Hand-over after the visit to the restaurant group

They want a life-size waitress robot that brings dishes from the kitchen to the tables along a strip on the floor. It should spare the staff the walking and please the guests. They expect to take 400 a year.

**Load.** It carries two of their own serving trays at once, 380 x 298 mm and 345 x 245 mm, with 5 kg on each. Dishes should stand between 700 and 1150 mm above the floor.

**Route.** The magnetic strip is 30 mm wide and 1 mm thick, with 13.56 MHz tags at the stops. Travel speed is 0.8 m/s. Bends have a radius of 500 mm, and it may slow down there. At a table it turns on the spot in a clear circle of 1 m. Floors are level and indoors, with lips up to 1 mm.

**Size.** At most 560 mm wide, 750 mm long and 1750 mm high, with whatever it wears. At most 40 kg without dishes.

**Power.** 24 V, with 50 W of rated drive power in all. It must run 10 hours on a charge and be full again within 8 hours overnight.

**Safety.** Guests lean on it and children bump into it. A level push of a fifth of its own weight, 1250 mm up, should not tip it. It must stop for people in its way. It also needs an emergency stop to IEC 60947-5-5 that halts it, fully loaded, within 0.5 m from full speed. Once switched off, one person must be able to roll it aside.

**Care.** Soup will be spilled on it, and must not run into the electrics from above. Wheels and wiring stay out of sight, yet a technician must reach battery, fuses and drives without damaging the figure.

## Design

**A tall figure on a small footprint**

Two trays at 5 kg add 98 N, well ahead of the body. My sum of the parts comes to about 42.3 kg, over the 40 kg allowed, so I size everything for 52.3 kg loaded, or 513 N.

Tipping decides the base. A push of a fifth of the weight at 1250 mm needs 0.2 x 1250 = 250 mm from the centre of mass to every edge of the support, whatever the mass. Casters cannot reach that within the 560 mm width. From 280 mm I lose 3 for the skirt, 3 for its trim, 3 for clearance and 32 for a swivelling caster, which leaves the swivels at 239. I therefore go as far out as the shape allows, and fixed feet must make up the rest.

Two drive wheels stand 460 mm apart, with casters before and behind, so the robot can turn on the spot. Four casters, two ahead and two behind, would leave the nearest edge at best about 193 mm from the centre of mass. Eight, on a radius of 223 mm, bring it to 207 empty; dishes move the centre of mass about 50 mm forward and leave some 170 in front. I take eight 40 mm casters. They sweep to about 255 mm, inside a trim of about 258. They stand astride the floor strip, and the front and rear rows are spaced differently, so in a turn they meet the strip one at a time.

The chassis plate that carries them is 6 mm aluminium. In 4 mm steel it would weigh 4.8 kg instead of 2.5 and be no stiffer: 210 x 4³ = 13 400, against 70 x 6³ = 15 100. It lies nearly centred, so the lighter plate moves the centre of mass by 1 or 2 mm at most to any side. But it lies low: from an estimated 450 mm up, the centre of mass rises by 2.3 x 350 / 42.3 = 19 mm, which tells a little once the robot heels.

With eight casters on the floor, a rigidly mounted drive wheel would hang free over any hollow. Each wheel gets its own swing arm, pivoted 88 mm ahead of the axle, with about 4 mm of travel up and 8 down. The spring gives 33 N as fitted; 33 x 154 / 88 = 58 N at the tyre, and the drive unit's own weight brings that to about 85 N.

**Driving and stopping**

Speeding up at 0.6 m/s² takes 52.3 x 0.6 = 31 N, and rolling at an assumed 2 % takes 10 N. Two 25 W gearmotors, 20:1, give 1.47 N m each at 150 rpm. On 127 mm wheels that is 2 x 1.47 / 0.0635 = 46 N at 1.0 m/s. At the 3 N m peak they give 94 N. A 1 mm lip under the front casters, which carry an estimated 229 N, takes 229 x √39 / 19 = 75 N. Turning on the spot is tighter. I estimate 10 to 16 N m to swing the loaded casters round, against 80 x 0.23 = 18 N m at the drivers' lower current limit for reversing.

If the wheel sat on the gearhead's 10 mm keyed shaft, that shaft and the gearhead's own bearings would take every bump and side push on the wheel. So the wheel has a hollow C45 axle in two 6804 bearings. The tyre's middle lies within the outer bearing's width, and the gearhead's shaft gives torque only.

The emergency stop drops two relays in series, which cut both drives and lay the motors on a 2.2 ohm resistor. I estimate 86 N of braking at 0.8 m/s, falling with speed, so the way is 52.3 x 0.8² / 86 = 0.39 m. That needs a grip of 86 / (170 - 0.45 x 86) = 0.66, since braking unloads the tyres; on a greasy floor they would skid. The brake stays on while the button is latched. After switching off it lets go in about 2 s, and only the gearmotors' drag is left.

**Holding the dishes out in front**

Nothing in the brief asks for moving limbs, so neck, arms and waist are fixed. The rack could stand on a bracket from the base, but that would pierce the skirt and tie the figure down. I let the arms carry it. Each core is a 20 x 3 mm tube of E355 steel with a section modulus of 597 mm³. Tray and rack put about 20 N m on each shoulder, or 33 MPa. Someone leaning on the middle of the front edge until the rear casters lift adds an estimated 233 N: 116 x 0.457 = 53 N m more on each arm, 122 MPa in all. On a corner, nearly all of it goes to one arm: 106 + 20 = 126 N m, or 211 MPa. S235, which yields at 235, would leave hardly any margin; E355 yields at 355. With the anti-tip feet fitted the robot will bear harder leaning before it tips, so everything from the rack down through the mast must still be sized for a corner with the feet fitted, and load-tested.

A square pin on each core slides into a 25 mm box-section shoulder bar, and one M8 screw clamps it through the armpit. The bar stands on a box-section spine, which ends in a 20 mm square spigot at the waist. The spigot drops into a socket on a mast of four leaning 22 x 1.5 mm tubes. A single post would load the middle of the 3 mm top deck; the four feet land about 35 mm from the pillars beneath it.

The upper carrier is bonded and screwed to 4 mm aluminium plates on the hands. Two 8 mm aluminium struts hang the lower carrier from it.

**A closed skin over an open base**

Skirt, torso, head and arms are 2.5 and 3 mm ABS halves. Injection moulds for a skirt 960 mm tall are out of proportion at 400 a year, and hand-laid glass fibre means hours on every half. Thermoforming suits, provided each half leaves its mould, so the seams follow the widest line. The halves are bonded over glass tape, filled and painted, which leaves no joint at the waist for soup. Hatches and armholes need gaps of about 1 mm, which would let it in. So each hatch has a 6 x 2 mm foam strip in a rebate round its back, squeezed against the ledge behind it, and a 15 mm foam band round each shoulder fills the armhole. Decks, brackets and swing arms are laser-cut and, where needed, bent. Pillars, axles, hubs and housings are turned.

**Energy and wiring**

Ten hours from 24 V x 40 Ah = 960 Wh allows 96 W on average. Lead-acid at about 35 Wh/kg would weigh 27 kg; the lithium iron phosphate pack weighs 8.6. It sits low behind the axle, where it partly balances the rack. Its plus lead passes a 10 A fuse, and both leads pass a two-pole breaker; fuse and breaker face the rear hatch. One loom climbs to a 24-pole plug behind the waist hatch, and each arm has its own M8 plug. The motor leads have slack for the swing arms.

The magnetic sensor hangs 24 mm above the floor, ahead of the axle, with the tag reader behind it. A sonar low on the skirt and two range sensors under the rack watch the way ahead.

**Putting it together and getting back in**

The base is built and plugged while open: drives, pillars, casters, the deck with its boards, then the mast. The figure is bonded round its steel yoke, the arms are slid in, and the whole is lowered onto the mast. Four fins centre the hem on the chassis and slide on it, so no heights have to match. Two screws and one plug behind the waist hatch release the figure again. The battery leaves through the lower hatch.

**Check against the brief**

- Trays and load: dishes stand at about 1001 and 809 mm, within 700 to 1150. Met. The carriers take tray bodies up to 278 x 348 and 228 x 328 mm at their rims, and about 10 mm less at their floors; the brief gives only outer sizes, so their trays must be measured before release.
- Strip and tags: sensor and reader fitted; tracking to be tested.
- Speed 0.8 m/s: met on the straight. In a 500 mm bend the outer wheel limits it to 1.0 x 500 / 730 = 0.68 m/s.
- Turning circle: the lower carrier's corner sweeps 887 mm. Space met; torque to be tested.
- Lips of 1 mm: to be tested. From rest I count 75 N for the lip and 10 N for rolling, of 94 N.
- Size: 538 wide, 680 long, 1581 high with the cap. Met as modelled; the new hem and the contact edges must stay within 560 and 750.
- Mass 40 kg: missed, at an estimated 42.3 kg, even with the aluminium chassis plate. The battery must shrink to the measured drain, which must also make up for what the other changes add; saving and balance have to be worked out.
- 24 V and 50 W: met. Ten hours: to be tested. Charging: 40 Ah / 8 A = 5 h, met.
- Push of a fifth: missed. The geometry gives 207 / 1250 = 17 % empty and 170 / 1250 = 14 % with dishes. With the springs' heel and the casters trailing the wrong way I expect about 13 % empty, and less loaded. Fixed feet just off the floor, outside the casters, must in both states leave more than 250 mm of support even once it has heeled onto them; their gap, and a hem both wider and longer, have to be worked out.
- Emergency stop: the button meets the standard; the 0.39 m is to be tested, and the way with skidding tyres worked out first. I claim no performance level for the circuit.
- Stopping for people: to be tested. There is no bumper. Nothing looks backward, so the controller never drives the robot backward; at a table it turns on the spot, though nothing watches the sides that the rack's corners sweep. Sonar and range sensors must stop it from farther off than the 0.39 m it needs; should they miss someone, contact edges on the carriers, sides included, and the front of the hem must trip the stop relays. After a touch at full speed it would still push on for about 0.39 m when loaded, and farther if its tyres skid, so a lower speed near people has to be worked out.
- Rolling aside: unbraked about 2 s after switching off, but the push isn't shown. To 10 N for rolling and 75 N at a lip comes the gearmotors' drag, which has to be measured.
- Leaning guests: by calculation the arms hold at the rack's edge, in the middle or on a corner, until the rear casters lift; harder leaning, a corner, and the plate on top of the mast, are to be tested.
- Spills: no open joint at the waist, and foam seals round both hatches and in the armholes; to be tested.
- Out of sight: met for the wheels, but for the 16 mm under the hem. Missed for the wiring, as the leads to the rack hang free below the forearms. A cover under each forearm must enclose them.
- Access: met for battery and fuses, behind the lower hatch. For the drives, the figure must rise 984 - 16 = 968 mm to clear the mast, its head to 2.5 m; a lifting aid that spares it damage has to be worked out. The emergency stop's nut is reached only through an armhole with that arm off, and the bonded shells do not reopen.

There is no holding brake, so the robot must not be parked on a slope.

**Not yet in the model that follows**

- Holding up its release: feet and hem, rack, arm cores and what carries them, the stop by sensors, speed near people, contact edges, lead covers, lifting aid, tray sizes and battery.

design.py (build123d, millimetres) builds the pieces and their assembly, and ends with product, the parts list, where each made piece names the folder of its shop programs. Its other words: bodies: what moves as one, the first standing still; joins: how the copies of a body hold; joints: a tree, each at 0 in the pose drawn; stops: copies that meet at the end of a range; couples: gears, screws, belts and cables; rolls: how it runs on the floor; springs: their two ends; cables: drawn only; order: each copy with the way it comes from, and how far; show: about six seconds of the product at work; along: threaded on before the wire is fixed; carries: the load of its use; yearly: how many are made in a year; spec: the ratings, loads, sizes and flows of such a product; drives: what moves each axis; tools: tool points with their payload; unit: two parts of one bought reducer or screw. Part 1 of 4:

FILE: design.py
"""Tape-guided waitress robot. x forward, y to its left, z up; the origin lies on the floor between the drive wheels."""
import functools
import math

from build123d import *


LEFT, RIGHT = 1, -1
SIDES = (LEFT, RIGHT)
UP = (Align.CENTER, Align.CENTER, Align.MIN)
DOWN = (Align.CENTER, Align.CENTER, Align.MAX)

# ---- The figure: z, back x, front x, half width, fullness (2 is an ellipse)
FIGURE = [
    (10, -262, 262, 262, 2), (60, -266, 266, 266, 2), (150, -269, 269, 269, 2), (300, -255, 253, 259, 2),
    (450, -233, 229, 238, 2), (600, -204, 196, 205, 2), (750, -166, 153, 161, 2), (870, -127, 108, 120, 2),
    (940, -103, 84, 100, 2.1), (990, -94, 74, 93, 2.3), (1040, -98, 72, 97, 2.7), (1110, -124, 79, 113, 3.7),
    (1180, -149, 85, 126, 4.2), (1232, -157, 70, 132, 4.2), (1262, -154, 44, 120, 3.3), (1284, -145, 15, 86, 2.5),
    (1303, -131, -12, 54, 2.1), (1320, -118, -28, 39, 2), (1338, -114, -30, 36, 2), (1351, -118, -20, 39, 2),
    (1365, -128, 0, 47, 2), (1400, -149, 17, 64, 2), (1440, -166, 26, 79, 2), (1478, -171, 26, 84, 2),
    (1512, -161, 15, 76, 2), (1538, -138, -7, 56, 2), (1554, -104, -34, 29, 2), (1560, -72, -62, 5, 2),
]
HEM_Z, WAIST_Z, NECK_Z, HEIGHT = 30, 990, 1322, 1560
HEM_CLEARANCE = 16
WALL, ARM_WALL = 3, 2.5
BOND, SEAM = 0.15, 0.09  # bond line; what each shell stops short of a seam
STRIP_WIDTH, STRIP_T, STRIP_SHORT = 25, 0.8, 3  # glass tape behind each seam, and what it stops short of a collar

# Hatches: width, bottom z, top z, radius below, radius above
WAIST_HATCH = (160, 800, 958, 58, 75)
BATTERY_HATCH = (260, 110, 465, 25, 25)
HATCH_GAP = 1
SEAL_WIDE, SEAL_REBATE = 6, 1  # a foam strip in a rebate round each hatch's back
FRAME_LAP, FRAME_FRONT = 8, {WAIST_HATCH: -66, BATTERY_HATCH: -175}
HAND_HOLE_D, BATTERY_WINDOW = 118, (244, 315, 6)  # the frames' openings
WAIST_HATCH_SCREWS = [(side * 69, 875) for side in SIDES]  # y, z
BATTERY_HATCH_SCREWS = [(side * 95, z) for side in SIDES for z in (121, 454)]
SONAR_Z, SONAR_PITCH, SONAR_D = 154, 24, 16
BUTTON_Z, BELLY_SENSOR_Z, STOP_Z, CHARGE_Z = 884, 840, 1246, 76
BUTTON_D, BELLY_SENSOR_D = 22, 22
STOP_COLLAR, STOP_NECK, STOP_HEAD = (44, 2), (24, 9), (30, 9)  # the emergency stop: diameter and height of each
STOP_STEM_D, STOP_STROKE, STOP_FLUTES, STOP_FLUTE_D = 18, 3, 8, 6
STOP_HOLE_D, STOP_KEY_D, STOP_KEY_SPAN, STOP_LONG = 22.3, 3.2, 24.1, 18  # the keyed hole of IEC 60947-5-1, and the barrel's length
CHARGE_D, CHARGE_PORT_D = 19, 28

# The visor's shield, one half from the brow down to the tip: y, z
VISOR = [(0, 1481), (25, 1484), (50, 1489), (66, 1483), (71, 1464), (62, 1433), (41, 1402), (18, 1387), (0, 1384)]
VISOR_SUNK = 1.5
VISOR_GAP, VISOR_LIP = 0.5, 6

# ---- Arms
ARM_LEAN, TOE_IN = 20, 8
SLEEVE_X, SLEEVE_Z, SHOULDER_Z, FOREARM_Z, CORE_Y = -19, 1145, 1220, 973, 172
SHOULDER_X = SLEEVE_X - (SHOULDER_Z - SLEEVE_Z) * math.tan(math.radians(ARM_LEAN))
ELBOW_X = SLEEVE_X + (SLEEVE_Z - FOREARM_Z) * math.tan(math.radians(ARM_LEAN))
SLEEVE_Y = CORE_Y + (ELBOW_X - SLEEVE_X) * math.tan(math.radians(TOE_IN))
SEAM_TILT = math.degrees(math.atan2(-SHOULDER_X, SHOULDER_Z - WAIST_Z))
HEAD_SEAM_X = (WAIST_Z - NECK_Z) * math.tan(math.radians(SEAM_TILT))  # the shells are formed in halves, which meet on the widest line
# Arm and shoulder meet in a round cuff, here in the plane in which each of them bends
CUFF_D, CUFF_RUN = 72, math.hypot(ELBOW_X - SLEEVE_X, SLEEVE_Y - CORE_Y)
ARM_TILT = math.degrees(math.atan2(CUFF_RUN, SLEEVE_Z - FOREARM_Z))
SHOULDER_TILT = math.degrees(math.atan2(SLEEVE_Y - CORE_Y, math.hypot(ELBOW_X - SLEEVE_X, SLEEVE_Z - FOREARM_Z)))
ARM_CUFF, SHOULDER_CUFF = Pos(-CUFF_RUN, 0, SLEEVE_Z) * Rot(0, -ARM_TILT, 0), Rot(0, -SHOULDER_TILT, 0)
# Limbs, from the cuff on: a point of one edge, the point opposite, half width, fullness
ARM = [
    (-10, 1098, -73, 1074, 33, 2), (7, 1045, -51, 1023, 31, 2),
    (16, 1019, -37, 988, 30, 2), (24, 1007, -20, 956, 30, 2), (36, 1000, 10, 944, 30, 2.2), (56, 992, 52, 945, 29, 2.4),
    (86, 989, 86, 950, 28, 2.6), (160, 989, 160, 954, 26, 2.6), (228, 989, 228, 956, 33, 2.6), (272, 989, 272, 956, 34, 2.6),
    (290, 988, 290, 958, 27, 2.6), (300, 984, 300, 962, 15, 2.2), (304, 978, 304, 968, 5, 2),
]
SHOULDER = [
    (-38, 36, 35.5, 23, 38, 2), (-38, 67, 37, 31, 41, 2), (-27, 101, 40, 35, 42, 2), (5, 120, 44, 37.5, 42, 2),
    (42, 122, 50, 38, 42, 2), (64, 122, 64, 38, 42, 2), (104, 122, 104, 38, 42, 2),
]
STUB_D, STUB_REACH, ARMHOLE_D = 84, 83, 86.5
ARMHOLE_SEAL = (112, 15)  # a foam band round the stub: the y where it starts, and its width
FORMER_T, FORMER_Y, LEAD_HOLE, SLEEVE_LEAD, STUB_LEAD_R, CUFF_SLOT_TURN = 8, 108, 12, (13, 13), 27, 225
PALM_BOSSES, PALM_BOSS_D, PALM_HOLE = (150, 262), 10, 10.5  # along the forearm
LEAD_EXIT, LEAD_EXIT_D = 85, 16

# ---- Tray rack. Carriers: middle x, length, width, underside z, rim z
PALM_Z, PALM_PLATE_T, PALM_PLATE_Y, PALM_PLATE = 990, 4, 126, (258, 76, 13)  # a plate on each hand carries the upper carrier's floor
PLATE_SCREW_X, PLATE_SCREW_PITCH, PALM_HEAD_HOLE = 126, 52, 11
PALM_TOP = PALM_Z + PALM_PLATE_T
UPPER = (242, 314, 402, PALM_TOP + BOND, 1013)
LOWER = (279, 264, 382, 802, 819)
CARRIER_WALL, CARRIER_CORNER, CARRIER_DRAFT, CARRIER_FILLET = 4, 30, 20, 5
CARRIER_RIM = (18, 27)  # fore and aft; at the sides
UPPER_TRAY, LOWER_TRAY = (298, 380, 21), (245, 345, 18)
STRUT_Y, STRUT_T = 179, 8
STRUT_FOOT, STRUT_HEAD = (243, 309), (187, 242)  # rear and front edge, x
STRUT_RAIL, STRUT_RAIL_Z, STRUT_TOES, STRUT_TOE_T = (160, 356), 988, (192, 365), 4
STRUT_TOE_SCREWS = (199, 358)
STRUT_HEAD_SCREWS, STRUT_FOOT_SCREWS, STRUT_TAP = (178, 338), (254, 292), 11
KEY_AT, KEY_TILT, KEY_SIZE, KEY_CORNER, KEY_WALL = (231, 948), 18, (48, 78, 26), 5, 3
KEY_INNER_CORNER, KEY_FLOOR = 4.5, 6
KEY_WINDOW_T, KEY_REBATE, KEY_SCREWS, KEY_LEAD, KEY_LEAD_D = 2, 1.5, (-28, 28), -14, 8.2
RACK_SENSOR_AT, RACK_SENSOR_SIZE, RACK_SENSOR_PITCH = (360, 112), (18, 36, 12), 24

# ---- What it wears
CAP = [(1440, -177, 32, 88, 2), (1478, -176, 31, 88, 2), (1515, -167, 25, 82, 2.05), (1548, -143, 13, 65, 2.1),
       (1569, -108, -10, 41, 2.1), (1578, -77, -56, 9, 2)]
CAP_BAND_Z, CAP_TILT, CAP_CLOTH, PEAK_TIP_X = 1473, 6, 2, 98
CAP_SEAMS, CAP_SEAM_WIDE, CAP_SEAM_HIGH = (55, 120, 180, 240, 305), 2, 0.8  # five panels, the wide one in front
SCARF_Z = 1326
SCARF_ROLL = [(-24, 8), (-14, 13), (-4, 11), (6, 13), (15, 11), (22, 5)]  # height, and how far it stands off the neck
SCARF_ENDS = [(-92, 50, 24, -14), (-58, 66, 26, -10), (-24, 58, 26, -6), (12, 64, 28, -5), (48, 70, 26, -9), (80, 84, 20, -13)]  # direction, length, width, lift

# ---- Threads: clearance hole, pitch, countersink
CLEAR = {3: 3.4, 4: 4.5, 5: 5.5, 6: 6.6, 8: 9}
PITCH = {3: 0.5, 4: 0.7, 5: 0.8, 6: 1, 8: 1.25}
SINK = {3: 6.8, 4: 9, 5: 11.2}
TEE_NUT_D = 6

# ---- Round connectors: thread, length of the socket's barrel, length of the plug
SMALL_PLUG, BATTERY_PLUG, FIGURE_PLUG = (8, 18, 28), (20, 0, 45), (28, 18, 55)
SOCKET_FLANGE, SOCKET_NOSE = 2, 7

# ---- Base
CHASSIS_R, CHASSIS_Z, CHASSIS_T = 254, 100, 6
CHASSIS_TOP = CHASSIS_Z + CHASSIS_T
MIDDLE_Z, TOP_Z, DECK_T = 208, 350, 3
DECK_BACK, DECK_FRONT, TOP_FRONT, DECK_HALF, DECK_CORNER = -155, 195, 185, 165, 30
MIDDLE_TOP, TOP_TOP = MIDDLE_Z + DECK_T, TOP_Z + DECK_T
PILLARS = [(x, side * 145) for x in (116, -130) for side in SIDES]
PILLAR_AF, PILLAR_STUD, PILLAR_TAP, PILLAR_RELIEF = 14, 14, 16, (6.2, 2.5)
# Eight stem casters stand on risers, as far out as they can swivel inside the hem: four ahead and four behind, astride the floor strip
CASTER_R, CASTER_ROWS = 223, ((0, 34), (180, 30))  # each row's middle and spacing in degrees; in a turn they meet the strip one at a time
CASTERS = [tuple(Vector(CASTER_R, 0).rotate(Axis.Z, middle + side * k * step))[:2] for middle, step in CASTER_ROWS for k in (0.5, 1.5) for side in SIDES]
CASTER_NUMBERS = range(1, len(CASTERS) + 1)
CASTER_D, CASTER_WIDE, CASTER_TRAIL, CASTER_HIGH, CASTER_STEM, CASTER_AF, CASTER_AXLE_D = 40, 18, 12, 52, 12, 22, 5
RISER_D, RISER_LONG, RISER_TAP = 30, CHASSIS_Z - CASTER_HIGH, 15
BLOCK_PLAY, BLOCK_T, BLOCK_Z, BLOCK_LEAD, BLOCK_ANGLES = 0.5, 8, (60, 124), 26, (50, 130, 230, 310)

# ---- Drive unit. Its sizes along the axle count outward from the swing arm's inner face.
WHEEL_D, WHEEL_WIDE, TRACK, TREAD = 127, 32, 460, 10
AXLE_Z, WHEEL_MID, SWING_T = WHEEL_D / 2, 38, 5
SWING_Y = TRACK / 2 - WHEEL_MID
GEAR_RATIO, GEAR_SIZE, GEAR_OFFSET, GEAR_LONG, GEAR_BOLT_CIRCLE, GEAR_PILOT = 20, 80, 15, 42, 94, (34, 3)  # 80 mm frame gearhead
MOTOR_FLANGE, MOTOR_D, MOTOR_LONG, ENCODER_LONG = 10, 60, 60, 14
MOTOR_TAIL = -GEAR_LONG - MOTOR_FLANGE - MOTOR_LONG
BAY = [(36, MOTOR_TAIL - ENCODER_LONG - 3), (36, -60), (49, -60), (49, 17), (64, 17), (64, 70)]  # its cut-out in the chassis: half width, place along the axle
SHAFT_D, SHAFT_LONG, KEY_WIDE, KEYWAY_TO = 10, 32, 3, 6.4  # DIN 6885 keyway
GEAR_BOLTS = [tuple(Vector(0, GEAR_OFFSET) + Vector(GEAR_BOLT_CIRCLE / 2, 0).rotate(Axis.Z, a))[:2] for a in (45, 135, 225, 315)]
BEARING_BORE, BEARING_D, BEARING_WIDE, BEARINGS_AT = 20, 32, 7, (8, 34)  # 6804-2RS, clearance C3 as both rings sit tight
HOUSING_END, HOUSING_SEAT, AXLE_SEAT = BEARINGS_AT[1] + BEARING_WIDE, BEARING_D - 0.02, BEARING_BORE + 0.01  # N7, k5
HOUSING_SPIGOT, HOUSING_D, HOUSING_FLANGE_D, HOUSING_FLANGE_T, HOUSING_SHOULDER = 38, 40, 64, 5.5, 29
HOUSING_SCREWS = [tuple(Vector(27, 0).rotate(Axis.Z, a))[:2] for a in (0, 90, 180, 270)]
AXLE_START, AXLE_GROOVE, AXLE_SHOULDER_D, AXLE_FLANGE_D, AXLE_PILOT = 4.5, (19, 1.3), 23, 44, 4  # DIN 471 groove
SET_SCREW_AT, SET_SCREW_ACCESS = 24, 6
AXLE_PILOT_D = BEARING_BORE - 0.1
BETWEEN_BEARINGS = (BEARINGS_AT[0] + BEARING_WIDE, BEARINGS_AT[1])
AXLE_RELIEF, AXLE_RELIEF_D, AXLE_RAMP = (BETWEEN_BEARINGS[0] + 1.5, BETWEEN_BEARINGS[1] - 1.5), 19.6, 1
SPACER_BORE, SPACER_END_D, SPACER_D, SPACER_NOSE = 20.1, 23.6, HOUSING_SHOULDER - 0.8, 2
AXLE_FLANGE = (HOUSING_END + 1, HOUSING_END + 7)
WHEEL_RIM, WHEEL_WINDOW = 4.5, (34, 18)  # rim wall; radius and size of the web's windows
WHEEL_SCREWS = [tuple(Vector(16.5, 0).rotate(Axis.Z, a))[:2] for a in (45, 135, 225, 315)]
# The pivot lies low, between wheel and caster; braking takes 0.45 of its force off the tyres, so they skid before the rear casters lift
PIVOT_X, PIVOT_Z, PIVOT_Y, PIVOT_D, PIVOT_PLAY = 88, 40, SWING_Y + SWING_T / 2, 10, 0.05
# Each wheel swings on an arm of its own, so both keep their grip where the floor is higher under one of them
SWING_NECK, SWING_NECK_X, SWING_TAIL = 30, 67, 14.5  # the arm's upper edge under the chassis, from the axle
SLEEVE_D, SLEEVE_BORE, SLEEVE_LONG, BUSH_FLANGE, BUSH_D = 20, 14, 44, 2, 14.04  # H7 on s7
FORK_INSIDE, FORK_T, FORK_WIDE, FORK_EAR = SLEEVE_LONG + 2 * BUSH_FLANGE + 0.6, 4, 30, 14
FORK_HIGH, FORK_SCREWS = CHASSIS_Z - PIVOT_Z, [(u * 9, v * 10) for u in (1, -1) for v in (1, -1)]
PIVOT_GROOVE, PIVOT_HEAD, PIVOT_CENTRE = (8, 1.05), (15, 3), 3  # DIN 6799 groove
POST_X, POST_Y, POST_D, POST_BODY_D, POST_SHOULDER_Z, POST_FOOT_Z = -66, SWING_Y - 25, 10, 16, 54, 22
TAB_Z, TAB_X, TAB_REACH, TAB_HOLE = 42, (-84, -48), 39, 13
PAD_D, PAD_T, PAD_WASHER = 24, 5, (5.3, 25, 1.5)
SPRING_D, SPRING_WIRE, SPRING_COILS, SPRING_FREE = 22, 1.8, 12, 84  # 1.1 N/mm: 33 N as fitted, 85 N at the tyre; the casters carry the rest
SPRING_FITTED = CHASSIS_Z - TAB_Z - SWING_T
DROOP = math.degrees((TAB_Z - POST_FOOT_Z - PAD_T) / (PIVOT_X - POST_X + PAD_D / 2))
BUMP = math.degrees((POST_SHOULDER_Z - TAB_Z - SWING_T) / (PIVOT_X - POST_X + POST_BODY_D / 2))

# ---- Battery and electrics
BATTERY_X, BATTERY_Z, BATTERY = -132, 131, (160, 230, 200)  # it stands level with its hatch's sill
BATTERY_BACK, BATTERY_FRONT, BATTERY_TOP = BATTERY_X - BATTERY[0] / 2, BATTERY_X + BATTERY[0] / 2, BATTERY_Z + BATTERY[2]
BATTERY_SOCKET, BATTERY_HANDLE = (-15, -20, 110), (90, 60, 8)  # from the rear face's foot; width, height and bar
TRAY_T, TRAY_BACK, TRAY_HALF, TRAY_FOOT, TRAY_LIP = 2, -224, 97, 19, (120, 24)
TRAY_SCREWS = [(x, side * (TRAY_HALF + 11)) for x in (-202, -80) for side in SIDES]
CLAMP_Y, CLAMP_WIDE, CLAMP_TONGUE, CLAMP_TOP, CLAMP_SCREW_Z, CLAMP_PITCH = 70, 40, (24, 8), 378, 369, 22
FOAM, FOAM_SQUEEZED = (30, CLAMP_WIDE, 3), 2
CLAMP_X, DECK_TAB_X = BATTERY_BACK - FOAM_SQUEEZED - TRAY_T / 2, DECK_BACK - 2 * DECK_T
CLAMP_SCREWS = [Plane((DECK_TAB_X, CLAMP_Y + way * CLAMP_PITCH / 2, CLAMP_SCREW_Z), z_dir=(-1, 0, 0)) for way in (1, -1)]
GUIDE_X, GUIDE_Z, GUIDE_SIZE, GUIDE_SCREW_Y = 84, 24, (22, 160, 22), 45
BRACKET_T, GUIDE_BRACKET, CHARGE_BRACKET, CHARGE_X = 3, (28, 110, 74), (34, 36, 40), -251  # reach, width, drop
GUIDE_BRACKET_SCREWS = [(GUIDE_X - 20, side * GUIDE_SCREW_Y) for side in SIDES]
CHARGE_BRACKET_SCREWS = [(CHARGE_X + 26, side * 10) for side in SIDES]
READER_X, READER_Z, READER_SIZE = 35, 26, (56, 56, 14)
READER_TOP, READER_SCREWS = READER_Z + READER_SIZE[2], [(READER_X, side * 20) for side in SIDES]
CHASSIS_PASSES = [(READER_X, 0), (GUIDE_X + 14, 0), (-184, 0)]  # reader, guide sensor, charger
SPEAKER_X, SPEAKER_MOUTH = 144, 52
SPEAKER_SCREWS = [(SPEAKER_X + u * 26, v * 26) for u in (1, -1) for v in (1, -1)]
BOARD_T, BOARD_CORNER, BOARD_Z, STANDOFF_D = 1.6, 3, MIDDLE_Z + 10, 4.2
MAIN_AT, MAIN_SIZE, MAIN_HOLES = (120, 0), (110, 140), [(u * 50, v * 65) for u in (1, -1) for v in (1, -1)]
DRIVER_AT, DRIVER_SIZE, DRIVER_HOLES = (0, 105), (70, 56), [(u * 30, v * 23) for u in (1, -1) for v in (1, -1)]
EYE_Z, EYE_SIZE, EYE_HOLES, EYE_SPACER = 1452, (104, 44), [(0, 16), (0, -16)], 40
# Keyed sockets on the boards: x, y
MAIN_SOCKETS = {
    "figure": (-46, 34), "reader": (-48, 1), "guide": (-48, -17), "charger": (-48, -33), "left signal": (-30, 63), "radio": (-4, 63),
    "right signal": (-30, -63), "voice": (-8, -63), "left power": (47, 45), "supply": (47, 0), "right power": (47, -45), "brake": (28, -63),
}
DRIVER_SOCKETS = {"power": (28, 0), "motor": (8, -21), "encoder": (-14, -22), "signal": (-8, 22)}
EYE_SOCKET = (24, -17)
MODULE_AT, MODULE_SIZE, MODULE_PITCH = (85, 110), (50, 36, 14), 60
DECK_PASSES, GROMMET_D = [(0, 48), (0, -48), (READER_X, 0), (-24, 0)], 22
# The rail stands on two feet over the battery, so that breaker and fuses face the hatch, just behind it
RAIL_X, RAIL_Z, RAIL_LONG, RAIL_HIGH, RAIL_SCREWS = -140, 408, 140, 7.5, (-62, 62)  # EN 60715 rail, 35 x 7.5
RAIL_FOOT, RAIL_FOOT_HOLES = (38, 20, 72), [(-17, 0), (-31, 0)]  # reach, width, height
POLE_WIDE, GEAR_DEEP, GEAR_HIGH, TERMINAL_HIGH = 18, 80, 62, 26
CHARGE_FUSE_Y, PLUS_Y, MINUS_Y, FUSE_Y, DIODE_Y = (k * POLE_WIDE for k in range(-2, 3))  # the breaker has the plus and the minus pole
RESISTOR_AT, RESISTOR_SIZE, RESISTOR_HOLES = (20, -75), (50, 15, 16), [(20, 11), (-20, -11)]
RESISTOR_SCREWS = [(RESISTOR_AT[0] + u, RESISTOR_AT[1] + v) for u, v in RESISTOR_HOLES]

# ---- Mast and arm cores
MAST_X, MAST_FOOT, MAST_HEAD, UPRIGHT_D, UPRIGHT_WALL, LOOM_HOLE = -10, 112, 42, 22, 1.5, 46
COLLAR_T, PLATE_T, WAIST_PLATE = 12, 5, (116, 116, 16)
COLLAR_Z = WAIST_Z - COLLAR_T / 2
WAIST_PLATE_Z = COLLAR_Z - PLATE_T
UPRIGHT_LEAN = math.degrees(math.atan2((MAST_FOOT - MAST_HEAD) * math.sqrt(2), WAIST_PLATE_Z - TOP_TOP))
BOX_TUBE, BOX_WALL, BOX_CORNER, NECK_POST_TOP, VENT_D, DRIVER_HOLE = 25, 2, 3, 1490, 6, 7
# Spigot and shoulder pins are square bar; their screws draw them against one wall of their tubes
SQUARE, SQUARE_CORNER, SQUARE_TIP_D = 20, 1, 14
SQUARE_PLAY = BOX_TUBE - 2 * BOX_WALL - SQUARE
FORMER_EYE = BOX_TUBE + SQUARE_PLAY + 0.4
SPINE_X, NECK_POST_X, BAR_Z = SHOULDER_X + BOX_TUBE, SHOULDER_X - BOX_TUBE, SHOULDER_Z + SQUARE_PLAY / 2
FLANGE_SIZE, FLANGE_T, FLANGE_CORNER, FLANGE_Z = (70, 54), 6, 8, COLLAR_Z + COLLAR_T
SPINE_Z, BAR_UNDERSIDE = FLANGE_Z + FLANGE_T, BAR_Z - BOX_TUBE / 2
SPINE_LEAN = math.degrees(math.atan2(SPINE_X - SHOULDER_X, BAR_UNDERSIDE - SPINE_Z))
SPINE_LONG, NECK_POST_LONG = math.hypot(SPINE_X - SHOULDER_X, BAR_UNDERSIDE - SPINE_Z), NECK_POST_TOP - BAR_UNDERSIDE
COLLAR_SCREWS, COLLAR_EYE, COLLAR_LOOM = [(SPINE_X + u * 27, v * 18) for u in (1, -1) for v in (1, -1)], 32, (-77, 14, 44)
SOCKET_X, SOCKET_Z, SPIGOT_CONE, SPIGOT_SCREWS, SPIGOT_HOLE = SPINE_X + SQUARE_PLAY / 2, 880, 14, (928, 896), 10
PLUG_Z, PLUG_PLATE, PLUG_PLATE_Z = 842, (44, 90, 3), 820
NECK_COLLAR, NECK_PLAY = (NECK_Z - 11, NECK_Z + 18), 0.3
# The shoulder bar reaches out past the torso, so that each arm's screw goes in from outside, straight up through the armpit
BAR_HALF, PIN_START, PIN_SCREW_Y = 150, 82, 136  # y
PIN_CONE, PIN_STOP_D, PIN_STOP_LONG, ARMPIT_PORT_D = 8, 4, 26, 15
PIN_STOP_Y = PIN_START - PIN_STOP_D / 2
CORE_D, CORE_WALL, CORE_BEND_R, CORE_TOP, CORE_REACH = 20, 3, 40, 18, 282
PIN_LONG = CORE_Y - CORE_D / 2 - PIN_START
PALM_BOSS_LONG = PALM_Z - FOREARM_Z + CORE_D / 2
PANEL_LONG, CHARGE_LONG, TOUCH_SIZE = 26, 16, (36, 44, 4)


# ================================================================ Sculpted surfaces
def flow(rows):
    """A row for each s from 0 to 1, on curves that pass through the given rows and never overshoot them."""
    steps = [math.dist(a[:-1], b[:-1]) for a, b in zip(rows, rows[1:])]
    rates = [[(v - u) / h for u, v in zip(a, b)] for a, b, h in zip(rows, rows[1:], steps)]
    means = [[2 * p * q / (p + q) if p * q > 0 else 0 for p, q in zip(a, b)] for a, b in zip(rates, rates[1:])]
    slopes, whole = [rates[0], *means, rates[-1]], sum(steps)

    def row(s):
        s, k = s * whole, 0
        while k < len(steps) - 1 and s > steps[k]:
            s, k = s - steps[k], k + 1
        t, h = s / steps[k], steps[k]
        return [(1 + 2 * t) * (1 - t) ** 2 * a + t * (1 - t) ** 2 * h * p + t * t * (3 - 2 * t) * b + t * t * (t - 1) * h * q
                for a, b, p, q in zip(rows[k], rows[k + 1], slopes[k], slopes[k + 1])]
    return row


def oval(turn, fullness):
    """Flatter than an ellipse where a half shell's crown lies, and round at the seam, so that it leaves its tool."""
    across = math.sin(turn)
    return math.copysign(math.sqrt(1 - abs(across) ** fullness), math.cos(turn)), across


def solve(rising, value, low=0.0, high=1.0):
    """Where a rising function takes a value."""
    for _ in range(40):
        middle = (low + high) / 2
        low, high = (middle, high) if rising(middle) < value else (low, middle)
    return low


def seam_x(z):
    """The widest line: upright on skirt and head, leaning back through the shoulders between them."""
    return max(HEAD_SEAM_X, min(0, (WAIST_Z - z) * math.tan(math.radians(SEAM_TILT))))


def trunk(rows):
    """The surface through level sections, as a point for each s along it and each turn round it."""
    row = flow(rows)

    def point(s, turn):
        z, back, front, half, fullness = row(s)
        u, v = oval(turn, fullness)
        seam = seam_x(z)
        return Vector(seam + u * (front - seam if u > 0 else seam - back), v * half, z)
    return point


def limb(rows):
    """The same for a limb that bends in the XZ plane."""
    row = flow(rows)

    def point(s, turn):
        x0, z0, x1, z1, half, fullness = row(s)
        v, u = oval(math.pi / 2 - turn, fullness)
        return Vector((x0 + x1 + u * (x1 - x0)) / 2, v * half, (z0 + z1 + u * (z1 - z0)) / 2)
    return point


def cuff(place, way):
    """The rows with which a limb starts; way says whether it runs up or down from there."""
    edges = [[(place * Pos(edge * CUFF_D / 2, 0, way * along)).position for edge in (-way, way)] for along in (-22, -7, 7, 13)]
    return [(a.X, a.Z, b.X, b.Z, CUFF_D / 2, 2) for a, b in edges]


figure, crown = trunk(FIGURE), trunk(CAP)
arm, shoulder = limb(cuff(ARM_CUFF, -1) + ARM), limb(cuff(SHOULDER_CUFF, 1) + SHOULDER)


def outward(surface, s, turn, step=0.002):
    round_it = surface(s, turn + 0.01) - surface(s, turn - 0.01)
    return round_it.cross(surface(s + step, turn) - surface(s - step, turn)).normalized()


@functools.cache
def lofted(surface, inset=0.0, start=0.0, end=1.0, sections=36, around=36):
    """The solid that lies an even distance inside a surface."""
    rings = []
    for i in range(sections):
        s = start + (end - start) * i / (sections - 1)
        turns = [2 * math.pi * k / around + 2.1 for k in range(around)]
        ring = [surface(s, t) - outward(surface, s, t, (end - start) / sections / 4) * inset for t in turns]
        if i in (0, sections - 1):
            across = (surface(s, 0) - surface(s, math.pi)).cross(surface(s, math.pi / 2) - surface(s, -math.pi / 2))
            ring = [p.project_to_plane(Plane(sum(ring, Vector()) / around, z_dir=across)) for p in ring]
        rings.append(Wire([Edge.make_spline(ring, periodic=True, parameters=list(range(around + 1)))]))
    return Solid.make_loft(rings)


def level(z):
    return solve(lambda s: figure(s, 0).Z, z)


def figure_between(low, high, inset=0.0):
    """The figure, reaching a little past two heights."""
    return lofted(figure, inset, level(low - 16), level(high + 16), sections=64 if high - low > 100 else 20)


def girth(heights, inset):
    """The outline that lies inside the figure at each of these heights."""
    levels = [level(z) for z in heights]
    rings = [[figure(s, t) - outward(figure, s, t) * inset for s in levels] for t in [math.pi * k / 18 for k in range(36)]]
    nearest = [min((Vector(p.X, p.Y) for p in points), key=lambda p: p.length) for points in rings]
    return Face(Wire([Edge.make_spline(nearest, periodic=True, parameters=list(range(37)))]))


def on_figure(y, z, front=True, inset=0.0):
    """A place on the figure's front or back, with its z axis pointing out and its y axis up."""
    s = level(z)
    turn = solve(lambda t: figure(s, t).Y, y, -math.pi / 2, math.pi / 2)
    turn = turn if front else math.pi - turn
    out = outward(figure, s, turn)
    return Plane(figure(s, turn) - out * inset, x_dir=Vector(0, 0, 1).cross(out), z_dir=out).location


def slab(low, high, back=-400, front=400, right=-400, left=400):
    return Solid.make_box(front - back, left - right, high - low, Plane((back, right, low)))


def drilled(place, d, depth=12):
    """A drill's path through a shell, square to it."""
    return Solid.make_cylinder(d / 2, 2 * depth, Plane(place).offset(-depth))


def hatch_outline(hatch, grow=0.0):
    """Seen from behind, in y and z."""
    width, low, high, below, above = hatch
    with BuildSketch() as outline:
        with Locations((0, (low + high) / 2)):
            Rectangle(width + 2 * grow, high - low + 2 * grow)
        fillet(outline.vertices().group_by(Axis.Y)[-1], above + grow)
        fillet(outline.vertices().group_by(Axis.Y)[0], below + grow)
    return outline.sketch


def visor_outline(grow=0.0):
    with BuildLine() as edge:
        Spline(*VISOR, *[(-y, z) for y, z in VISOR[-2:0:-1]], periodic=True)
    with BuildSketch() as outline:
        with BuildLine():
            Spline(*[edge.line @ (k / 48) + (edge.line % (k / 48)).rotate(Axis.Z, 90) * grow for k in range(48)], periodic=True)
        make_face()
    return outline.sketch


def through(outline, reach):
    """An outline in y and z, carried along x: forward from the head's seam, or back from x = 0."""
    return Solid.extrude(Plane.YZ.offset(HEAD_SEAM_X if reach > 0 else 0) * outline.face(), (reach, 0, 0))


TORSO_SEAM = Plane((0, 0, WAIST_Z), x_dir=(0, 1, 0), z_dir=Vector(1, 0, 0).rotate(Axis.Y, -SEAM_TILT))
SONAR_PLACE = on_figure(0, SONAR_Z)
SONAR_PORTS = [SONAR_PLACE * Pos(0, way * SONAR_PITCH / 2) for way in (1, -1)]
BUTTON_PLACE, BELLY_SENSOR_PLACE = on_figure(0, BUTTON_Z), on_figure(0, BELLY_SENSOR_Z)
STOP_PLACE, CHARGE_PLACE = on_figure(0, STOP_Z, front=False), on_figure(0, CHARGE_Z, front=False)
STOP_KEY = Pos(0, STOP_KEY_SPAN - (STOP_HOLE_D + STOP_KEY_D) / 2)
HATCH_FIXINGS = {WAIST_HATCH: [on_figure(y, z, front=False) for y, z in WAIST_HATCH_SCREWS],
                 BATTERY_HATCH: [on_figure(y, z, front=False) for y, z in BATTERY_HATCH_SCREWS]}


def forearm_place(side):
    """The plane in which an arm bends, from the floor under its elbow."""
    return Pos(ELBOW_X, side * CORE_Y) * Rot(0, 0, -side * TOE_IN)


def shoulder_place(side):
    """The plane in which a shoulder bends, from the middle of its cuff; x points at the torso."""
    return Plane((SLEEVE_X, side * SLEEVE_Y, SLEEVE_Z), x_dir=(0, -side, 0), z_dir=Vector(0, 0, 1).rotate(Axis.Y, -ARM_LEAN)).location


def cuff_place(side):
    """x points forward and y outward."""
    return shoulder_place(side) * SHOULDER_CUFF * Rot(0, 0, 90) * Rot(0, 0 if side == LEFT else 180, 0) * Pos(0, 0, -FORMER_T / 2)


def armpit_port(side):
    """In a shoulder's own frame: on its screw, with z pointing down and out. It lies in the rear half."""
    return shoulder_place(side).inverse() * Pos(SHOULDER_X, side * PIN_SCREW_Y, BAR_UNDERSIDE) * Rot(180, 0, 0)


def key_place(side):
    """On a strut's outer face, z pointing out."""
    face = Plane((KEY_AT[0], side * (STRUT_Y + STRUT_T), KEY_AT[1]), x_dir=(-side, 0, 0), z_dir=(0, side, 0))
    return face.location * Rot(0, 0, -side * KEY_TILT)


# ================================================================ Shells
# Skirt, torso and head are bonded into one closed figure, over glass tape and two collars. The bond faces are masked when the
# halves are painted; the seams are then filled and the top coat is sprayed over them
def make_skirt_front():
    with BuildPart() as part:
        add(figure_between(HEM_Z, WAIST_Z))
        add(slab(HEM_Z, WAIST_Z - SEAM, back=SEAM), mode=Mode.INTERSECT)
        add(figure_between(HEM_Z, WAIST_Z, WALL), mode=Mode.SUBTRACT)
        add([drilled(port, SONAR_D + 0.2) for port in SONAR_PORTS], mode=Mode.SUBTRACT)
        add([drilled(BUTTON_PLACE, BUTTON_D + 0.2), drilled(BELLY_SENSOR_PLACE, BELLY_SENSOR_D + 0.2)], mode=Mode.SUBTRACT)
    return part.part


def make_skirt_back():
    with BuildPart() as part:
        add(figure_between(HEM_Z, WAIST_Z))
        add(slab(HEM_Z, WAIST_Z - SEAM, front=-SEAM), mode=Mode.INTERSECT)
        add(figure_between(HEM_Z, WAIST_Z, WALL), mode=Mode.SUBTRACT)
        add([through(hatch_outline(hatch), -400) for hatch in HATCH_FIXINGS], mode=Mode.SUBTRACT)
        add(drilled(CHARGE_PLACE, CHARGE_PORT_D), mode=Mode.SUBTRACT)
    return part.part


def tape(stations):
    """Laid on the figure's inner face. Each station is three places on its outside, from edge to edge, with their outward directions."""
    rings = []
    for k, station in enumerate(stations):
        outer, inner = ([p - out * (WALL + inset) for p, out in station] for inset in (BOND, BOND + STRIP_T))
        if k in (0, len(stations) - 1):
            across = Plane(outer[1], z_dir=(outer[2] - outer[0]).cross(inner[1] - outer[1]))
            outer, inner = ([p.project_to_plane(across) for p in points] for points in (outer, inner))
        rings.append(Wire([Edge.make_three_point_arc(*outer), Edge.make_line(outer[2], inner[2]), Edge.make_three_point_arc(*inner[::-1]), Edge.make_line(inner[0], outer[0])]))
    with BuildPart() as part:
        add(Solid.make_loft(rings))
    return part.part


def seam_strip(side, low, high):
    """Tape that follows a side seam of the figure between two heights"""
    turn, start, end, stations = side * math.pi / 2, level(low), level(high), []
    for k in range(49):
        s = start + (end - start) * k / 48
        spread = 0.01 * STRIP_WIDTH / (figure(s, turn + 0.01) - figure(s, turn - 0.01)).length
        stations.append([(figure(s, t), outward(figure, s, t)) for t in (turn - spread, turn, turn + spread)])
    return tape(stations)


def make_seam_strip(side):
    return seam_strip(side, HEM_Z + 14, COLLAR_Z - STRIP_SHORT)


def hatch_band(hatch, outside, inside, high, low):
    """A ring that follows a hatch's outline, between two depths under the figure's surface"""
    with BuildPart() as part:
        add(figure_between(HEM_Z, WAIST_Z, high))
        add(through(hatch_outline(hatch, outside), -400), mode=Mode.INTERSECT)
        add(figure_between(HEM_Z, WAIST_Z, low), mode=Mode.SUBTRACT)
        add(through(hatch_outline(hatch, inside), -400), mode=Mode.SUBTRACT)
    return part.part


def make_hatch(hatch):
    with BuildPart() as part:
        add(figure_between(HEM_Z, WAIST_Z))
        add(through(hatch_outline(hatch, -HATCH_GAP), -400), mode=Mode.INTERSECT)
        add(figure_between(HEM_Z, WAIST_Z, WALL), mode=Mode.SUBTRACT)
        add(hatch_band(hatch, 0, -HATCH_GAP - SEAL_WIDE, WALL - SEAL_REBATE, WALL + BOND), mode=Mode.SUBTRACT)
        add([drilled(place, CLEAR[4]) for place in HATCH_FIXINGS[hatch]], mode=Mode.SUBTRACT)
    return part.part


def make_hatch_seal(hatch):
    """Foam in the hatch's rebate, drawn as squeezed against the ledge"""
    return hatch_band(hatch, -HATCH_GAP, BOND - HATCH_GAP - SEAL_WIDE, WALL - SEAL_REBATE + BOND, WALL)


def frame_window(hatch):
    with BuildSketch() as window:
        with Locations((0, sum(hatch[1:3]) / 2)):
            if hatch == BATTERY_HATCH:
                RectangleRounded(*BATTERY_WINDOW)
            else:
                Circle(HAND_HOLE_D / 2)
    return window.sketch


def make_hatch_frame(hatch):
    """The ledge behind an opening, which carries the hatch's nuts"""
    low, high = hatch[1:3]
    with BuildPart() as part:
        add(figure_between(HEM_Z, WAIST_Z, WALL + BOND))
        add(slab(low - FRAME_LAP, high + FRAME_LAP, front=FRAME_FRONT[hatch]), mode=Mode.INTERSECT)
        add(through(frame_window(hatch), -400), mode=Mode.SUBTRACT)
        add(figure_between(HEM_Z, WAIST_Z, 2 * WALL + BOND), mode=Mode.SUBTRACT)
        add([drilled(place, TEE_NUT_D + 0.1) for place in HATCH_FIXINGS[hatch]], mode=Mode.SUBTRACT)
    return part.part


def make_hem_trim():
    """Edge trim: a bead under the hem and a tongue inside it."""
    inside = [on_figure(0, z, inset=WALL).position.X for z in (HEM_Z, HEM_Z + 10)]
    outside = on_figure(0, HEM_Z).position.X - 0.5
    with BuildPart() as part:
        with BuildSketch(Plane.XZ) as section:
            Polygon((inside[0] - 3, HEM_CLEARANCE), (outside, HEM_CLEARANCE), (outside, HEM_Z), (inside[0], HEM_Z),
                    (inside[1], HEM_Z + 10), (inside[0] - 3, HEM_Z + 10), align=None)
            fillet(section.vertices().group_by(Axis.Y)[0], 2.5)
        revolve(axis=Axis.Z)
    return part.part


def make_torso(front):
    with BuildPart() as part:
        add(figure_between(WAIST_Z, NECK_Z))
        add(slab(WAIST_Z + SEAM, NECK_Z - SEAM), mode=Mode.INTERSECT)
        split(bisect_by=TORSO_SEAM.offset(SEAM if front else -SEAM), keep=Keep.TOP if front else Keep.BOTTOM)
        add(figure_between(WAIST_Z, NECK_Z, WALL), mode=Mode.SUBTRACT)
        with Locations((SHOULDER_X, 0, SHOULDER_Z)):
            Cylinder(ARMHOLE_D / 2, 400, rotation=(90, 0, 0), mode=Mode.SUBTRACT)
        if not front:
            add(drilled(STOP_PLACE * STOP_KEY, STOP_KEY_D), mode=Mode.SUBTRACT)
            add(drilled(STOP_PLACE, STOP_HOLE_D), mode=Mode.SUBTRACT)
    return part.part


def make_torso_strip(side):
    """Laid behind a side seam of the torso, and round its armhole but for a gap that passes the shoulder bar"""
    with BuildPart() as part:
        with BuildSketch(Plane.XZ):
            with Locations((SHOULDER_X, SHOULDER_Z)):
                Rectangle(STRIP_WIDTH, 500, rotation=SEAM_TILT)
                Circle(ARMHOLE_D / 2 + STRIP_WIDTH / 2)
                Circle(ARMHOLE_D / 2 + 1, mode=Mode.SUBTRACT)
                Rectangle(ARMHOLE_D, BOX_TUBE + 5, align=(Align.MIN, Align.CENTER), mode=Mode.SUBTRACT)
            with Locations((0, FLANGE_Z + STRIP_SHORT)):
                Rectangle(400, NECK_COLLAR[0] - FLANGE_Z - 2 * STRIP_SHORT, align=(Align.CENTER, Align.MIN), mode=Mode.INTERSECT)
        extrude(amount=-side * 200)
        add(figure_between(WAIST_Z, NECK_Z, WALL + BOND), mode=Mode.INTERSECT)
        add(figure_between(WAIST_Z, NECK_Z, WALL + BOND + STRIP_T), mode=Mode.SUBTRACT)
    return part.part


def make_head(front):
    with BuildPart() as part:
        add(figure_between(NECK_Z, HEIGHT))
        half = (HEAD_SEAM_X + SEAM, 400) if front else (-400, HEAD_SEAM_X - SEAM)
        add(slab(NECK_Z + SEAM, HEIGHT + 10, *half), mode=Mode.INTERSECT)
        add(figure_between(NECK_Z, HEIGHT, WALL), mode=Mode.SUBTRACT)
        if front:
            add(through(visor_outline(), 200), mode=Mode.SUBTRACT)
    return part.part


def make_head_strip(side):
    return seam_strip(side, NECK_COLLAR[1] + 2 * STRIP_SHORT, HEIGHT - 10)


def make_visor_lip():
    """Laid behind the edge of the face's opening, from the brow round to the brow"""
    edge, stations = visor_outline().wire(), []
    for k in range(65):
        along = 0.003 + 0.994 * k / 64
        spots = [edge @ along + (edge % along).rotate(Axis.Z, 90) * reach for reach in (-VISOR_LIP, 0, VISOR_LIP)]
        places = [on_figure(spot.X, spot.Y) for spot in spots]
        stations.append([(place.position, Plane(place).z_dir) for place in places])
    return tape(stations)


def make_visor():
    """Smoked acrylic, sunk so that the face stands round it as a rim."""
    with BuildPart() as part:
        add(figure_between(NECK_Z, HEIGHT, VISOR_SUNK))
        add(through(visor_outline(-VISOR_GAP), 200), mode=Mode.INTERSECT)
        add(figure_between(NECK_Z, HEIGHT, WALL), mode=Mode.SUBTRACT)
    return part.part


def limb_body(surface, inset=0.0):
    return lofted(surface, inset, sections=64, around=24)


def half_space(side, **limits):
    return slab(**limits, **({"right": SEAM} if side == LEFT else {"left": -SEAM}))


def make_arm_shell(side):
    """One half of an arm with its hand; both arms take the same two halves."""
    with BuildPart() as part:
        add(limb_body(arm))
        add(ARM_CUFF * half_space(side, low=-400, high=-SEAM), mode=Mode.INTERSECT)
        add(limb_body(arm, ARM_WALL), mode=Mode.SUBTRACT)
        with Locations(*[(along, 0, FOREARM_Z) for along in PALM_BOSSES]):
            Cylinder(PALM_HOLE / 2, 30, align=UP, mode=Mode.SUBTRACT)
        with Locations((LEAD_EXIT, 0, FOREARM_Z)):
            Cylinder(LEAD_EXIT_D / 2, 40, align=DOWN, mode=Mode.SUBTRACT)
    return part.part


def make_shoulder_shell(side):
    # The shoulder turns in toward the torso, out of the arm's parting plane, so it has halves of its own
    with BuildPart() as part:
        add(limb_body(shoulder))
        add(SHOULDER_CUFF * half_space(side, low=SEAM, high=200, front=STUB_REACH), mode=Mode.INTERSECT)
        add(limb_body(shoulder, ARM_WALL), mode=Mode.SUBTRACT)
    return part.part


def make_shoulder_back(side):
    """The rear half of that side's shoulder, with the port for its screw"""
    with BuildPart() as part:
        add(make_shoulder_shell(-side))
        with Locations(armpit_port(side)):
            Cylinder(ARMPIT_PORT_D / 2, STUB_D / 2, align=UP, mode=Mode.SUBTRACT)
    return part.part


def make_arm_strip():
    """Laid behind an arm's seam, down to the finger tips and back; it is notched for the palm bosses"""
    with BuildPart() as part:
        add(limb_body(arm, ARM_WALL + BOND))
        add(ARM_CUFF * slab(-400, -FORMER_T / 2 - STRIP_SHORT, right=-STRIP_WIDTH / 2, left=STRIP_WIDTH / 2), mode=Mode.INTERSECT)
        add(limb_body(arm, ARM_WALL + BOND + STRIP_T), mode=Mode.SUBTRACT)
        with BuildSketch(Plane.XY.offset(FOREARM_Z)):
            with Locations(*[(along, -STRIP_WIDTH / 2) for along in PALM_BOSSES]):
                SlotCenterToCenter(STRIP_WIDTH, PALM_HOLE + 1, 90)
        extrude(amount=30, mode=Mode.SUBTRACT)
        with Locations((LEAD_EXIT, 0, FOREARM_Z)):
            Cylinder(LEAD_EXIT_D / 2, 40, align=DOWN, mode=Mode.SUBTRACT)
    return part.part


def make_shoulder_strip():
    """Laid behind a shoulder's outer seam, from former to former"""
    reach = SLEEVE_Y - FORMER_Y - FORMER_T - 2 * STRIP_SHORT
    with BuildPart() as part:
        with BuildSketch(Plane.XZ):
            Polygon((-60, FORMER_T), (0, FORMER_T), (0, 80), (reach, 80), (reach, 140), (-60, 140), align=None)
        extrude(amount=STRIP_WIDTH / 2, both=True)
        add(limb_body(shoulder, ARM_WALL + BOND), mode=Mode.INTERSECT)
        add(limb_body(shoulder, ARM_WALL + BOND + STRIP_T), mode=Mode.SUBTRACT)
    return part.part


def cuff_former_outline():
    """Bonded inside the cuff, across its joint; it slips onto the arm core from the side and is bonded to it"""
    with BuildSketch() as outline:
        Circle(CUFF_D / 2 - ARM_WALL - BOND)
        with Locations(Pos(0, CORE_Y - SLEEVE_Y) * Rot(0, 0, CUFF_SLOT_TURN) * Pos(CUFF_D / 2, 0)):
            SlotCenterToCenter(CUFF_D, CORE_D + 0.6, mode=Mode.SUBTRACT)
        with Locations(SLEEVE_LEAD):
            Circle(LEAD_HOLE / 2, mode=Mode.SUBTRACT)
    return outline.sketch


def make_cuff_former():
    return plate(cuff_former_outline(), FORMER_T)

def shoulder_former_outline():
    """Bonded inside the shoulder; it slides over the end of the shoulder bar"""
    with BuildSketch() as outline:
        Circle(STUB_D / 2 - ARM_WALL - BOND)
        RectangleRounded(FORMER_EYE, FORMER_EYE, BOX_CORNER, mode=Mode.SUBTRACT)
        with Locations((STUB_LEAD_R, 0)):
            Circle(SMALL_PLUG[0] / 2 + 0.1, mode=Mode.SUBTRACT)
    return outline.sketch


def make_shoulder_former():
    return plate(shoulder_former_outline(), FORMER_T)


# ================================================================ What carries the shells
def skirt_block_outline():
    """In radius and height: a fin on the skirt's wall. It centres the hem on the chassis' rim, and is free to slide up and down it."""
    low, high = BLOCK_Z
    wall = [(on_figure(0, z, inset=WALL + BOND).position.X, z) for z in (low, (low + high) / 2, high)]
    with BuildSketch() as outline:
        with BuildLine():
            ThreePointArc(*wall)
            Polyline(wall[-1], (CHASSIS_R + BLOCK_PLAY, high), (CHASSIS_R + BLOCK_PLAY, low + BLOCK_LEAD), (wall[0][0] - 3, low), wall[0])
        make_face()
    return outline.sketch


def make_skirt_block():
    return plate(skirt_block_outline(), BLOCK_T)


def waist_collar_outline():
    with BuildSketch() as outline:
        add(girth((COLLAR_Z, WAIST_Z, FLANGE_Z), WALL + BOND))
        with Locations((SPINE_X, 0)):  # clears the spigot's weld
            RectangleRounded(COLLAR_EYE, COLLAR_EYE, 6, mode=Mode.SUBTRACT)
        with Locations((COLLAR_LOOM[0], 0)):
            SlotOverall(COLLAR_LOOM[2], COLLAR_LOOM[1], 90, mode=Mode.SUBTRACT)
    return outline.sketch


def make_waist_collar():
    """Bonded in across the waist, and screwed under the spine's flange; the figure stands on the mast by it."""
    with BuildPart() as part:
        extrude(waist_collar_outline(), COLLAR_T, dir=(0, 0, 1))
        with Locations(*hanging_at(COLLAR_SCREWS, 0)):
            CounterSinkHole(CLEAR[5] / 2, SINK[5] / 2, COLLAR_T, 90)
    return part.part


def make_neck_collar():
    """Bonded in across the neck, and on the neck post."""
    low, high = NECK_COLLAR
    with BuildPart() as part:
        add(figure_between(low, high, WALL + BOND))
        with BuildSketch(Plane.XY.offset(low)):  # blunts the lower edge
            add(girth((low + 4,), WALL + BOND))
            with Locations((NECK_POST_X, 0)):
                RectangleRounded(BOX_TUBE + NECK_PLAY, BOX_TUBE + NECK_PLAY, BOX_CORNER - 0.5, mode=Mode.SUBTRACT)
        extrude(amount=high - low, mode=Mode.INTERSECT)
    return part.part


# ================================================================ Tray rack
def pan(length, width, depth, corner, radius):
    """A drafted dish that hangs from z = 0."""
    with BuildPart() as dish:
        with BuildSketch():
            RectangleRounded(length, width, corner)
        extrude(amount=-depth, taper=CARRIER_DRAFT)
        fillet(dish.edges().group_by(Axis.Z)[0], radius)
    return dish.part


def carrier_mouth(carrier):
    return carrier[1] - 2 * CARRIER_RIM[0], carrier[2] - 2 * CARRIER_RIM[1], CARRIER_CORNER - 8


def dished(length, width, mouth, depth, wall, corner):
    """A sheet of even wall with a flat rim, whose top is z = 0."""
    grow = wall / math.cos(math.radians(CARRIER_DRAFT))
    with BuildPart() as sheet:
        with BuildSketch():
            RectangleRounded(length, width, corner)
        extrude(amount=-wall)
        add(pan(mouth[0] + 2 * grow, mouth[1] + 2 * grow, depth, mouth[2] + grow, CARRIER_FILLET + wall))
        add(pan(*mouth[:2], depth - wall, mouth[2], CARRIER_FILLET), mode=Mode.SUBTRACT)
    return sheet.part


STRUT_SCREW_Y = STRUT_Y + STRUT_T / 2
HEAD_SCREWS = [(x, side * STRUT_SCREW_Y) for side in SIDES for x in STRUT_HEAD_SCREWS]
FOOT_SCREWS, TOE_SCREWS = ([(x, side * STRUT_SCREW_Y) for side in SIDES for x in xs] for xs in (STRUT_FOOT_SCREWS, STRUT_TOE_SCREWS))
PALM_SCREWS = [tuple((forearm_place(side) * Pos(along, 0)).position)[:2] for side in SIDES for along in PALM_BOSSES]
RACK_SENSOR_SCREWS = [(RACK_SENSOR_AT[0], side * RACK_SENSOR_AT[1] + way * RACK_SENSOR_PITCH / 2) for side in SIDES for way in (1, -1)]
PLATE_SCREWS = [(PLATE_SCREW_X, side * PALM_PLATE_Y + way * PLATE_SCREW_PITCH / 2) for side in SIDES for way in (1, -1)]
PALM_PLATE_THREADS = [(3, PLATE_SCREWS[:2])]


def palm_plate_outline():
    """The left one; the right one is the same plate turned over"""
    with BuildSketch() as outline:
        with Locations((UPPER[0], PALM_PLATE_Y)):
            RectangleRounded(*PALM_PLATE)
        for d, places in ((CLEAR[5], PALM_SCREWS), (CLEAR[3], RACK_SENSOR_SCREWS)):
            with Locations(*places[:2]):
                Circle(d / 2, mode=Mode.SUBTRACT)
    return outline.sketch


def make_palm_plate():
    """The palm screws clamp only this plate; their heads stand free in the carrier, which is bonded onto it and screwed at both ends against peeling."""
    return plate(palm_plate_outline(), PALM_PLATE_T, PALM_PLATE_THREADS)


def make_carrier(carrier):
    middle, length, width, low, rim = carrier
    floor = low + CARRIER_WALL - rim
    with BuildPart() as part:
        add(dished(length, width, carrier_mouth(carrier), rim - low, CARRIER_WALL, CARRIER_CORNER))
        if carrier == UPPER:
            for spots, z, d in ((HEAD_SCREWS, 0, 4), (RACK_SENSOR_SCREWS + PLATE_SCREWS, floor, 3)):
                with Locations(*[(x - middle, y, z) for x, y in spots]):
                    CounterSinkHole(CLEAR[d] / 2, SINK[d] / 2, CARRIER_WALL + 0.5, 90)
            with Locations(*[(x - middle, y, floor) for x, y in PALM_SCREWS]):
                Hole(PALM_HEAD_HOLE / 2)
        else:
            with Locations(*[(x - middle, y, 0) for x, y in FOOT_SCREWS + TOE_SCREWS]):
                Hole(CLEAR[4] / 2)
    return part.part


def make_tray(tray, carrier):
    length, width, depth = tray
    mouth = carrier_mouth(carrier)
    with BuildPart() as part:
        add(dished(length, width, (mouth[0] - 3, mouth[1] - 3, mouth[2]), depth, 2.5, CARRIER_CORNER))
    return part.part


STRUT_LOW, STRUT_HIGH = LOWER[4], UPPER[4] - CARRIER_WALL
KEY_HOLES = [(KEY_AT[0] - along * math.sin(math.radians(KEY_TILT)), KEY_AT[1] + along * math.cos(math.radians(KEY_TILT)))
             for along in (*KEY_SCREWS, KEY_LEAD)]


def strut_outline():
    """In x and z: a leaning blade that flares into a rail under the upper carrier, and into toes on the lower one."""
    toe = STRUT_LOW + STRUT_TOE_T
    with BuildSketch() as outline:
        Polygon((STRUT_TOES[0], STRUT_LOW), (STRUT_TOES[1], STRUT_LOW), (STRUT_TOES[1], toe), (STRUT_FOOT[1], toe),
                (STRUT_HEAD[1], STRUT_RAIL_Z), (STRUT_RAIL[1], STRUT_RAIL_Z), (STRUT_RAIL[1], STRUT_HIGH), (STRUT_RAIL[0], STRUT_HIGH),
                (STRUT_RAIL[0], STRUT_RAIL_Z), (STRUT_HEAD[0], STRUT_RAIL_Z), (STRUT_FOOT[0], toe), (STRUT_TOES[0], toe), align=None)
        for x, radius in ((STRUT_FOOT[0], 14), (STRUT_FOOT[1], 28), (STRUT_HEAD[1], 18), (STRUT_HEAD[0], 30)):
            fillet(outline.vertices().filter_by(lambda v: abs(v.X - x) < 1e-6), radius)
    return outline.sketch


def make_strut():
    with BuildPart() as part:
        with BuildSketch():
            add(strut_outline())
            with Locations(*KEY_HOLES[:2]):
                Circle(CLEAR[4] / 2, mode=Mode.SUBTRACT)
            with Locations(KEY_HOLES[2]):
                Circle(KEY_LEAD_D / 2, mode=Mode.SUBTRACT)
        extrude(amount=STRUT_T)
        for spots, y, way in ((STRUT_HEAD_SCREWS, STRUT_HIGH, 1), (STRUT_FOOT_SCREWS, STRUT_LOW, -1)):
            add([tapped(Plane((x, y, STRUT_T / 2), z_dir=(0, way, 0)), 4, STRUT_TAP) for x in spots], mode=Mode.SUBTRACT)
        with Locations(*[Plane((x, STRUT_LOW, STRUT_T / 2), z_dir=(0, -1, 0)) for x in STRUT_TOE_SCREWS]):
            Hole(2, STRUT_TOE_T)
    return part.part


def make_key_case():
    width, height, depth = KEY_SIZE
    with BuildPart() as part:
        with BuildSketch():
            RectangleRounded(width, height, KEY_CORNER)
        extrude(amount=depth)
        with BuildSketch(Plane.XY.offset(depth)):
            RectangleRounded(width - 2 * KEY_REBATE, height - 2 * KEY_REBATE, KEY_INNER_CORNER)
        extrude(amount=-KEY_WINDOW_T, mode=Mode.SUBTRACT)
        with BuildSketch(Plane.XY.offset(KEY_FLOOR)):
            RectangleRounded(width - 2 * KEY_WALL, height - 2 * KEY_WALL, KEY_INNER_CORNER)
        extrude(amount=depth, mode=Mode.SUBTRACT)
        with Locations(*[(0, along) for along in KEY_SCREWS]):  # M4, screwed from the strut's inner side
            Hole(2)
        with Locations((0, KEY_LEAD)):
            Hole(KEY_LEAD_D / 2)
    return part.part


def key_window_outline():
    with BuildSketch() as outline:
        RectangleRounded(KEY_SIZE[0] - 2 * KEY_REBATE - 0.4, KEY_SIZE[1] - 2 * KEY_REBATE - 0.4, KEY_INNER_CORNER)
    return outline.sketch


def make_key_window():
    with BuildPart() as part:
        extrude(key_window_outline(), KEY_WINDOW_T)
    return part.part


# ================================================================ Cap and neckerchief
def make_cap():
    band = Plane((HEAD_SEAM_X, 0, CAP_BAND_Z), x_dir=Vector(1, 0, 0).rotate(Axis.Y, -CAP_TILT), z_dir=Vector(0, 0, 1).rotate(Axis.Y, -CAP_TILT))
    with BuildPart() as peak:
        with BuildSketch(Plane.YZ):
            with Locations((0, CAP_BAND_Z - 165)):
                Circle(190)
                Circle(187, mode=Mode.SUBTRACT)
        extrude(amount=400, dir=Vector(1, 0, 0).rotate(Axis.Y, 12), both=True)
        with BuildSketch(Plane.XY.offset(CAP_BAND_Z - 40)):
            with Locations((PEAK_TIP_X - 80, 0)):
                RectangleRounded(160, 156, 66)
        extrude(amount=100, mode=Mode.INTERSECT)
    with BuildPart() as sweatband:
        add(lofted(crown, 1, sections=20, around=24))
        add(slab(CAP_BAND_Z + 20, CAP_BAND_Z + 40), mode=Mode.INTERSECT)
        add(figure_between(NECK_Z, HEIGHT), mode=Mode.SUBTRACT)
    with BuildPart() as seams:
        with BuildSketch(Plane((HEAD_SEAM_X, 0, CAP[0][0] + 5))):
            with Locations(*[Rot(0, 0, turn) * Pos(14, 0) for turn in CAP_SEAMS]):
                Rectangle(120, CAP_SEAM_WIDE, align=(Align.MIN, Align.CENTER))
        extrude(amount=150)
        add(lofted(crown, -CAP_SEAM_HIGH, sections=20, around=24), mode=Mode.INTERSECT)
    with BuildPart() as part:
        add(lofted(crown, 0, sections=20, around=24))
        add(seams.part)
        split(bisect_by=band)
        add(peak.part)
        add(lofted(crown, CAP_CLOTH + 2, sections=20, around=24), mode=Mode.SUBTRACT)
        add(sweatband.part)
        with Locations((HEAD_SEAM_X, 0, CAP[-1][0] - 1)):
            Cylinder(7, 4, align=UP)
    return part.part
